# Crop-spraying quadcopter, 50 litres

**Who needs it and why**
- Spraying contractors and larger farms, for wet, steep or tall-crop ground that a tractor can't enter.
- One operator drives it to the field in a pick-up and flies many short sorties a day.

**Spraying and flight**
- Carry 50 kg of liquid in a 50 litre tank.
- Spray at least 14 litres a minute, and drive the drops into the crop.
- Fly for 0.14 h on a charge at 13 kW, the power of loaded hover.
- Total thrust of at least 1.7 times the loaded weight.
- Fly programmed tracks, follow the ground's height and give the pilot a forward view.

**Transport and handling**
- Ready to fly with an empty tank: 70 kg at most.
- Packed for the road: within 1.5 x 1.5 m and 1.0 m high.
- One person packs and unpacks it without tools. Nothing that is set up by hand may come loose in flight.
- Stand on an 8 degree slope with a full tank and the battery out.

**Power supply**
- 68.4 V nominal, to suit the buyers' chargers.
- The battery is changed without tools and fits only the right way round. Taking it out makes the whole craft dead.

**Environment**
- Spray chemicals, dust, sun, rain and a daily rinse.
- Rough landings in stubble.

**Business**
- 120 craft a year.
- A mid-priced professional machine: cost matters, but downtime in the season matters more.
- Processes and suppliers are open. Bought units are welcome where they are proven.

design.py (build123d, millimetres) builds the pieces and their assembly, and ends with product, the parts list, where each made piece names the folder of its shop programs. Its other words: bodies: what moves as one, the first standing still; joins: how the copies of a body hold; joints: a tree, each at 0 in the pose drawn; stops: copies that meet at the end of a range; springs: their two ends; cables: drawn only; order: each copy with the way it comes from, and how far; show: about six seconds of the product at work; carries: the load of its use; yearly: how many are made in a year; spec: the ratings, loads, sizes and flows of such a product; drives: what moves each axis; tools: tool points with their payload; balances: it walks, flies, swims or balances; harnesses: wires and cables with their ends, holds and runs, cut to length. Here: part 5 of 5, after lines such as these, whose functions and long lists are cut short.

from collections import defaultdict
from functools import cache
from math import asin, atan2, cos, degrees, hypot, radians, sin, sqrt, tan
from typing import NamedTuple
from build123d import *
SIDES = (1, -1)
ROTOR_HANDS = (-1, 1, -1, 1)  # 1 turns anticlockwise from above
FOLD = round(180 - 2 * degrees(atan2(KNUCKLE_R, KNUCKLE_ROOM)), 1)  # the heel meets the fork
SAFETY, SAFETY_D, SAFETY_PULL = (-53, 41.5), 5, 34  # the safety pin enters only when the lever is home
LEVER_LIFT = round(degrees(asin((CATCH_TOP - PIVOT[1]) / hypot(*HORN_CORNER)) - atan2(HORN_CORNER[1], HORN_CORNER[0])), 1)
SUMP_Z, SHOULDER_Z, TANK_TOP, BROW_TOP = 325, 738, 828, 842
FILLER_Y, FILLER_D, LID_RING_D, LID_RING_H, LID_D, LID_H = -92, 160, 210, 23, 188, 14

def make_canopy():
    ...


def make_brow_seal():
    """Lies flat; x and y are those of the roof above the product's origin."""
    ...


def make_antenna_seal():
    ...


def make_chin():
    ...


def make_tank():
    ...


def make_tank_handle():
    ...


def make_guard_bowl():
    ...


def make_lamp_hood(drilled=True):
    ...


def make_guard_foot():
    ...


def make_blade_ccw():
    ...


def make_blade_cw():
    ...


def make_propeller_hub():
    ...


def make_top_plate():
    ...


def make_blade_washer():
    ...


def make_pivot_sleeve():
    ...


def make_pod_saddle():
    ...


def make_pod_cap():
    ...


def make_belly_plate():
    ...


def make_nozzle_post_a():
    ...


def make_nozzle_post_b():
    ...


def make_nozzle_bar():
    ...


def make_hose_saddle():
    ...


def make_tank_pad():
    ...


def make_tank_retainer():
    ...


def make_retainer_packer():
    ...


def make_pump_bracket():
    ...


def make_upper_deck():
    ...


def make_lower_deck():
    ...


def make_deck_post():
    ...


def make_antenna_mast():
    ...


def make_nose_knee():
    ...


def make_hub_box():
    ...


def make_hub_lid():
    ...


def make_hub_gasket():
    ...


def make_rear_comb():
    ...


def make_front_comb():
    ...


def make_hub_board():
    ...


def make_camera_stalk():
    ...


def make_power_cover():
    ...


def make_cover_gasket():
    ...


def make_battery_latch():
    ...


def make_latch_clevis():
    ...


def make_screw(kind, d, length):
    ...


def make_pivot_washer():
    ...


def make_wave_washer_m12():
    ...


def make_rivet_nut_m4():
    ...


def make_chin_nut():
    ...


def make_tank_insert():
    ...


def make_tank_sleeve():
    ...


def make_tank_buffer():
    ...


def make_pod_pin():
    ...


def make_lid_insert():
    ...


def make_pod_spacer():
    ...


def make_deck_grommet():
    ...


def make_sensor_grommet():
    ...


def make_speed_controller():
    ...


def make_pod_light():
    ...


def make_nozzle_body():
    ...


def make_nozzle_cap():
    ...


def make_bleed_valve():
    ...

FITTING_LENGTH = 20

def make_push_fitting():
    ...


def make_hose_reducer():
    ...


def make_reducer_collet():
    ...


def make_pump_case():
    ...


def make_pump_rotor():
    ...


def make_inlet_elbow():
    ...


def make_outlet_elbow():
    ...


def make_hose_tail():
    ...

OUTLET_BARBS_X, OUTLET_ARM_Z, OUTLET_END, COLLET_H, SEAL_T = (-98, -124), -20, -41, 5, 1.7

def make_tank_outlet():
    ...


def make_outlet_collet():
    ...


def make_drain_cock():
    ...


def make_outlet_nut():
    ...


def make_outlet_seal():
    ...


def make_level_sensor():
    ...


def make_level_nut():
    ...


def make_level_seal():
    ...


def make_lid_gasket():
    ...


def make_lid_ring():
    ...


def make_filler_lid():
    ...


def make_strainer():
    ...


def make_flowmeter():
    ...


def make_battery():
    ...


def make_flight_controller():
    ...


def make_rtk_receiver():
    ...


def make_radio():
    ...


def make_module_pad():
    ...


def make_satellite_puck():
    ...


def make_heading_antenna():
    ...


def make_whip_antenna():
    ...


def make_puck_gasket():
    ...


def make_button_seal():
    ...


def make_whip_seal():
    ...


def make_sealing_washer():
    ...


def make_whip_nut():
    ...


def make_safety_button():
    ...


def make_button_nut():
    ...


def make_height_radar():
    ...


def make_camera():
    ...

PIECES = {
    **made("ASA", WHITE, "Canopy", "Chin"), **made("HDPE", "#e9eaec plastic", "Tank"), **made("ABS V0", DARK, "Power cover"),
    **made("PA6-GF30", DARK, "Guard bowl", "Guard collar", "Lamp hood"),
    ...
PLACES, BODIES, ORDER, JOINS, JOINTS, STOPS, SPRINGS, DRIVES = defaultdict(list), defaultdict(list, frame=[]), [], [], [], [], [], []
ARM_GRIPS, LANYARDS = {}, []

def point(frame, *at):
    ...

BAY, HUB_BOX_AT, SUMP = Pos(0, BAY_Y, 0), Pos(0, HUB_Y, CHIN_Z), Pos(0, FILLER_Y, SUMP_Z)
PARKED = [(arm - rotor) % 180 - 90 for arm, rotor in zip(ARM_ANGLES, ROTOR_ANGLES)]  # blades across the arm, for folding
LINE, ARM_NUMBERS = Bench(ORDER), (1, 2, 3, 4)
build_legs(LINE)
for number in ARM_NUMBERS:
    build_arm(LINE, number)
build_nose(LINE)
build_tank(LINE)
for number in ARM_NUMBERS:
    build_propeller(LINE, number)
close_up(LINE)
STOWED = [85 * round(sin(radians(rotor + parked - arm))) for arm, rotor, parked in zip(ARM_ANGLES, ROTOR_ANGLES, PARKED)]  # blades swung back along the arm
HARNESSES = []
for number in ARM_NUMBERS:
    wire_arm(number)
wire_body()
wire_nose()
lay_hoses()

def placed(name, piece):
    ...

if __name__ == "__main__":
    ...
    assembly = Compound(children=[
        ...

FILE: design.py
        *placed("Button screw 3x8", make_screw("Button", 3, 8)),  # Button screw 3x8
        *placed("Button screw 5x20", make_screw("Button", 5, 20)),  # Button screw 5x20
        *placed("Speed controller", make_speed_controller()),  # Speed controller
        *placed("Cap screw 4x16", make_screw("Cap", 4, 16)),  # Cap screw 4x16
        *placed("Pod spacer", make_pod_spacer()),  # Pod spacer
        *placed("Pod light", make_pod_light()),  # Pod light
        *placed("Pod saddle", make_pod_saddle()),  # Pod saddle
        *placed("Pod pin", make_pod_pin()),  # Pod pin
        *placed("Pod cap", make_pod_cap()),  # Pod cap
        *placed("Cap screw 5x50", make_screw("Cap", 5, 50)),  # Cap screw 5x50
        *placed("Lamp hood", make_lamp_hood()),  # Lamp hood
        *placed("Guard bowl", make_guard_bowl()),  # Guard bowl
        *placed("Belly plate", make_belly_plate()),  # Belly plate
        *placed("Guard foot", make_guard_foot()),  # Guard foot
        *placed("Tapping screw 4.2x16", make_screw("Tapping", 4.2, 16)),  # Tapping screw 4.2x16
        *placed("Nozzle post A", make_nozzle_post_a()),  # Nozzle post A
        *placed("Button screw 4x12", make_screw("Button", 4, 12)),  # Button screw 4x12
        *placed("Nozzle bar", make_nozzle_bar()),  # Nozzle bar
        *placed("Nozzle body", make_nozzle_body()),  # Nozzle body
        *placed("Nozzle cap", make_nozzle_cap()),  # Nozzle cap
        *placed("Bleed valve", make_bleed_valve()),  # Bleed valve
        *placed("Push fitting", make_push_fitting()),  # Push fitting
        *placed("Hose saddle", make_hose_saddle()),  # Hose saddle
        *placed("Hose reducer", make_hose_reducer()),  # Hose reducer
        *placed("Reducer collet", make_reducer_collet()),  # Reducer collet
        *placed("Nozzle post B", make_nozzle_post_b()),  # Nozzle post B
        *placed("Lower deck", make_lower_deck()),  # Lower deck
        *placed("Hub box", make_hub_box()),  # Hub box
        *placed("Lid insert", make_lid_insert()),  # Lid insert
        *placed("Rear comb", make_rear_comb()),  # Rear comb
        *placed("Front comb", make_front_comb()),  # Front comb
        *placed("Tapping screw 2.9x13", make_screw("Tapping", 2.9, 13)),  # Tapping screw 2.9x13
        *placed("Hub board", make_hub_board()),  # Hub board
        *placed("Tapping screw 2.9x9.5", make_screw("Tapping", 2.9, 9.5)),  # Tapping screw 2.9x9.5
        *placed("Sensor grommet", make_sensor_grommet()),  # Sensor grommet
        *placed("Deck post", make_deck_post()),  # Deck post
        *placed("Height radar", make_height_radar()),  # Height radar
        *placed("Camera stalk", make_camera_stalk()),  # Camera stalk
        *placed("Camera", make_camera()),  # Camera
        *placed("Button screw 3x10", make_screw("Button", 3, 10)),  # Button screw 3x10
        *placed("Button screw 3x6", make_screw("Button", 3, 6)),  # Button screw 3x6
        *placed("Upper deck", make_upper_deck()),  # Upper deck
        *placed("Rivet nut M4", make_rivet_nut_m4()),  # Rivet nut M4
        *placed("Deck grommet", make_deck_grommet()),  # Deck grommet
        *placed("Antenna mast", make_antenna_mast()),  # Antenna mast
        *placed("Heading antenna", make_heading_antenna()),  # Heading antenna
        *placed("Module pad", make_module_pad()),  # Module pad
        *placed("Flight controller", make_flight_controller()),  # Flight controller
        *placed("Radio", make_radio()),  # Radio
        *placed("RTK receiver", make_rtk_receiver()),  # RTK receiver
        *placed("Nose knee", make_nose_knee()),  # Nose knee
        *placed("Button screw 5x12", make_screw("Button", 5, 12)),  # Button screw 5x12
        *placed("Tank insert", make_tank_insert()),  # Tank insert
        *placed("Tank", make_tank()),  # Tank
        *placed("Outlet seal", make_outlet_seal()),  # Outlet seal
        *placed("Tank outlet", make_tank_outlet()),  # Tank outlet
        *placed("Outlet collet", make_outlet_collet()),  # Outlet collet
        *placed("Outlet nut", make_outlet_nut()),  # Outlet nut
        *placed("Level seal", make_level_seal()),  # Level seal
        *placed("Level sensor", make_level_sensor()),  # Level sensor
        *placed("Level nut", make_level_nut()),  # Level nut
        *placed("Drain cock", make_drain_cock()),  # Drain cock
        *placed("Lid gasket", make_lid_gasket()),  # Lid gasket
        *placed("Lid ring", make_lid_ring()),  # Lid ring
        *placed("Tank handle", make_tank_handle()),  # Tank handle
        *placed("Tank pad", make_tank_pad()),  # Tank pad
        *placed("Retainer packer", make_retainer_packer()),  # Retainer packer
        *placed("Tank retainer", make_tank_retainer()),  # Tank retainer
        *placed("Tank buffer", make_tank_buffer()),  # Tank buffer
        *placed("Button screw 5x40", make_screw("Button", 5, 40)),  # Button screw 5x40
        *placed("Tank sleeve", make_tank_sleeve()),  # Tank sleeve
        *placed("Flowmeter", make_flowmeter()),  # Flowmeter
        *placed("Pump bracket", make_pump_bracket()),  # Pump bracket
        *placed("Pump case", make_pump_case()),  # Pump case
        *placed("Pump rotor", make_pump_rotor()),  # Pump rotor
        *placed("Outlet elbow", make_outlet_elbow()),  # Outlet elbow
        *placed("Hose tail", make_hose_tail()),  # Hose tail
        *placed("Inlet elbow", make_inlet_elbow()),  # Inlet elbow
        *placed("Strainer", make_strainer()),  # Strainer
        *placed("Filler lid", make_filler_lid()),  # Filler lid
        *placed("Propeller hub", make_propeller_hub()),  # Propeller hub
        *placed("Pivot sleeve", make_pivot_sleeve()),  # Pivot sleeve
        *placed("Blade washer", make_blade_washer()),  # Blade washer
        *placed("Blade CW", make_blade_cw()),  # Blade CW
        *placed("Top plate", make_top_plate()),  # Top plate
        *placed("Wave washer M12", make_wave_washer_m12()),  # Wave washer M12
        *placed("Pivot washer", make_pivot_washer()),  # Pivot washer
        *placed("Button screw 8x45", make_screw("Button", 8, 45)),  # Button screw 8x45
        *placed("Cap screw 5x20", make_screw("Cap", 5, 20)),  # Cap screw 5x20
        *placed("Blade CCW", make_blade_ccw()),  # Blade CCW
        *placed("Button screw 5x8", make_screw("Button", 5, 8)),  # Button screw 5x8
        *placed("Cover gasket", make_cover_gasket()),  # Cover gasket
        *placed("Power cover", make_power_cover()),  # Power cover
        *placed("Hub lid", make_hub_lid()),  # Hub lid
        *placed("Hub gasket", make_hub_gasket()),  # Hub gasket
        *placed("Chin", make_chin()),  # Chin
        *placed("Chin nut", make_chin_nut()),  # Chin nut
        *placed("Canopy", make_canopy()),  # Canopy
        *placed("Brow seal", make_brow_seal()),  # Brow seal
        *placed("Antenna seal", make_antenna_seal()),  # Antenna seal
        *placed("Puck gasket", make_puck_gasket()),  # Puck gasket
        *placed("Satellite puck", make_satellite_puck()),  # Satellite puck
        *placed("Button seal", make_button_seal()),  # Button seal
        *placed("Safety button", make_safety_button()),  # Safety button
        *placed("Button nut", make_button_nut()),  # Button nut
        *placed("Whip seal", make_whip_seal()),  # Whip seal
        *placed("Whip antenna", make_whip_antenna()),  # Whip antenna
        *placed("Whip nut", make_whip_nut()),  # Whip nut
        *placed("Sealing washer", make_sealing_washer()),  # Sealing washer
        *placed("Battery", make_battery()),  # Battery
        *placed("Latch clevis", make_latch_clevis()),  # Latch clevis
        *placed("Battery latch", make_battery_latch()),  # Battery latch
    ])

SPRAYING = {**{f"rotor {n}": 1440 * hand + parked for n, hand, parked in zip(ARM_NUMBERS, ROTOR_HANDS, PARKED)}, "pump 1": 2160, "pump 2": 2160}
product = {
    "name": "Crop-spraying quadcopter, 50 litres",
    "yearly": 120,
    "pieces": PIECES, "bodies": BODIES, "joins": JOINS, "joints": JOINTS, "stops": STOPS, "springs": SPRINGS, "drives": DRIVES, "order": ORDER,
    "harnesses": HARNESSES, "cables": LANYARDS,
    "balances": True,  # it flies; parked, it stands on its skids
    "tools": [{"on": "Tank-1", "at": [0, FILLER_Y, (SUMP_Z + TANK_TOP) / 2], "payload_kg": 50}],  # the liquid, as a load at the tank's middle
    "carries": [{"on": ["Tank-1"], "newtons": 490}],
    "show": [{"light": True, "seconds": 0.3},
             {"move": SPRAYING, "seconds": 3.2, "steady": True},
             {"move": {f"safety pin {n}": SAFETY_PULL for n in ARM_NUMBERS}, "seconds": 0.3},
             {"move": {f"latch {n}": LEVER_LIFT for n in ARM_NUMBERS}, "seconds": 0.4},
             {"move": {f"fold {n}": FOLD for n in ARM_NUMBERS}, "seconds": 1.4},
             {"move": {f"blade {n}{letter}": STOWED[n - 1] * s for n in ARM_NUMBERS for letter, s in zip("ab", SIDES)}, "seconds": 1}],
    "spec": {"grams": 57000,
             "volts": 68.4, "watts": 13000, "run_hours": 0.14,
             "loads": [{"on": "Propeller hub-1", "newtons": 520, "way": [0, 0, 1]}],
             "flows": [{"of": "water", "bar": 0.05, "in": point(SUMP, 0, 0, 8), "out": point(SUMP, OUTLET_BARBS_X[1], 0, OUTLET_END + 2), "bore": 7},
                       {"of": "water", "bar": 5, "in": point(PLACES["Push fitting"][0], 0, 0, FITTING_LENGTH - 2), "out": point(PLACES["Nozzle cap"][0], 0, 0, -50), "bore": 2}]},
}
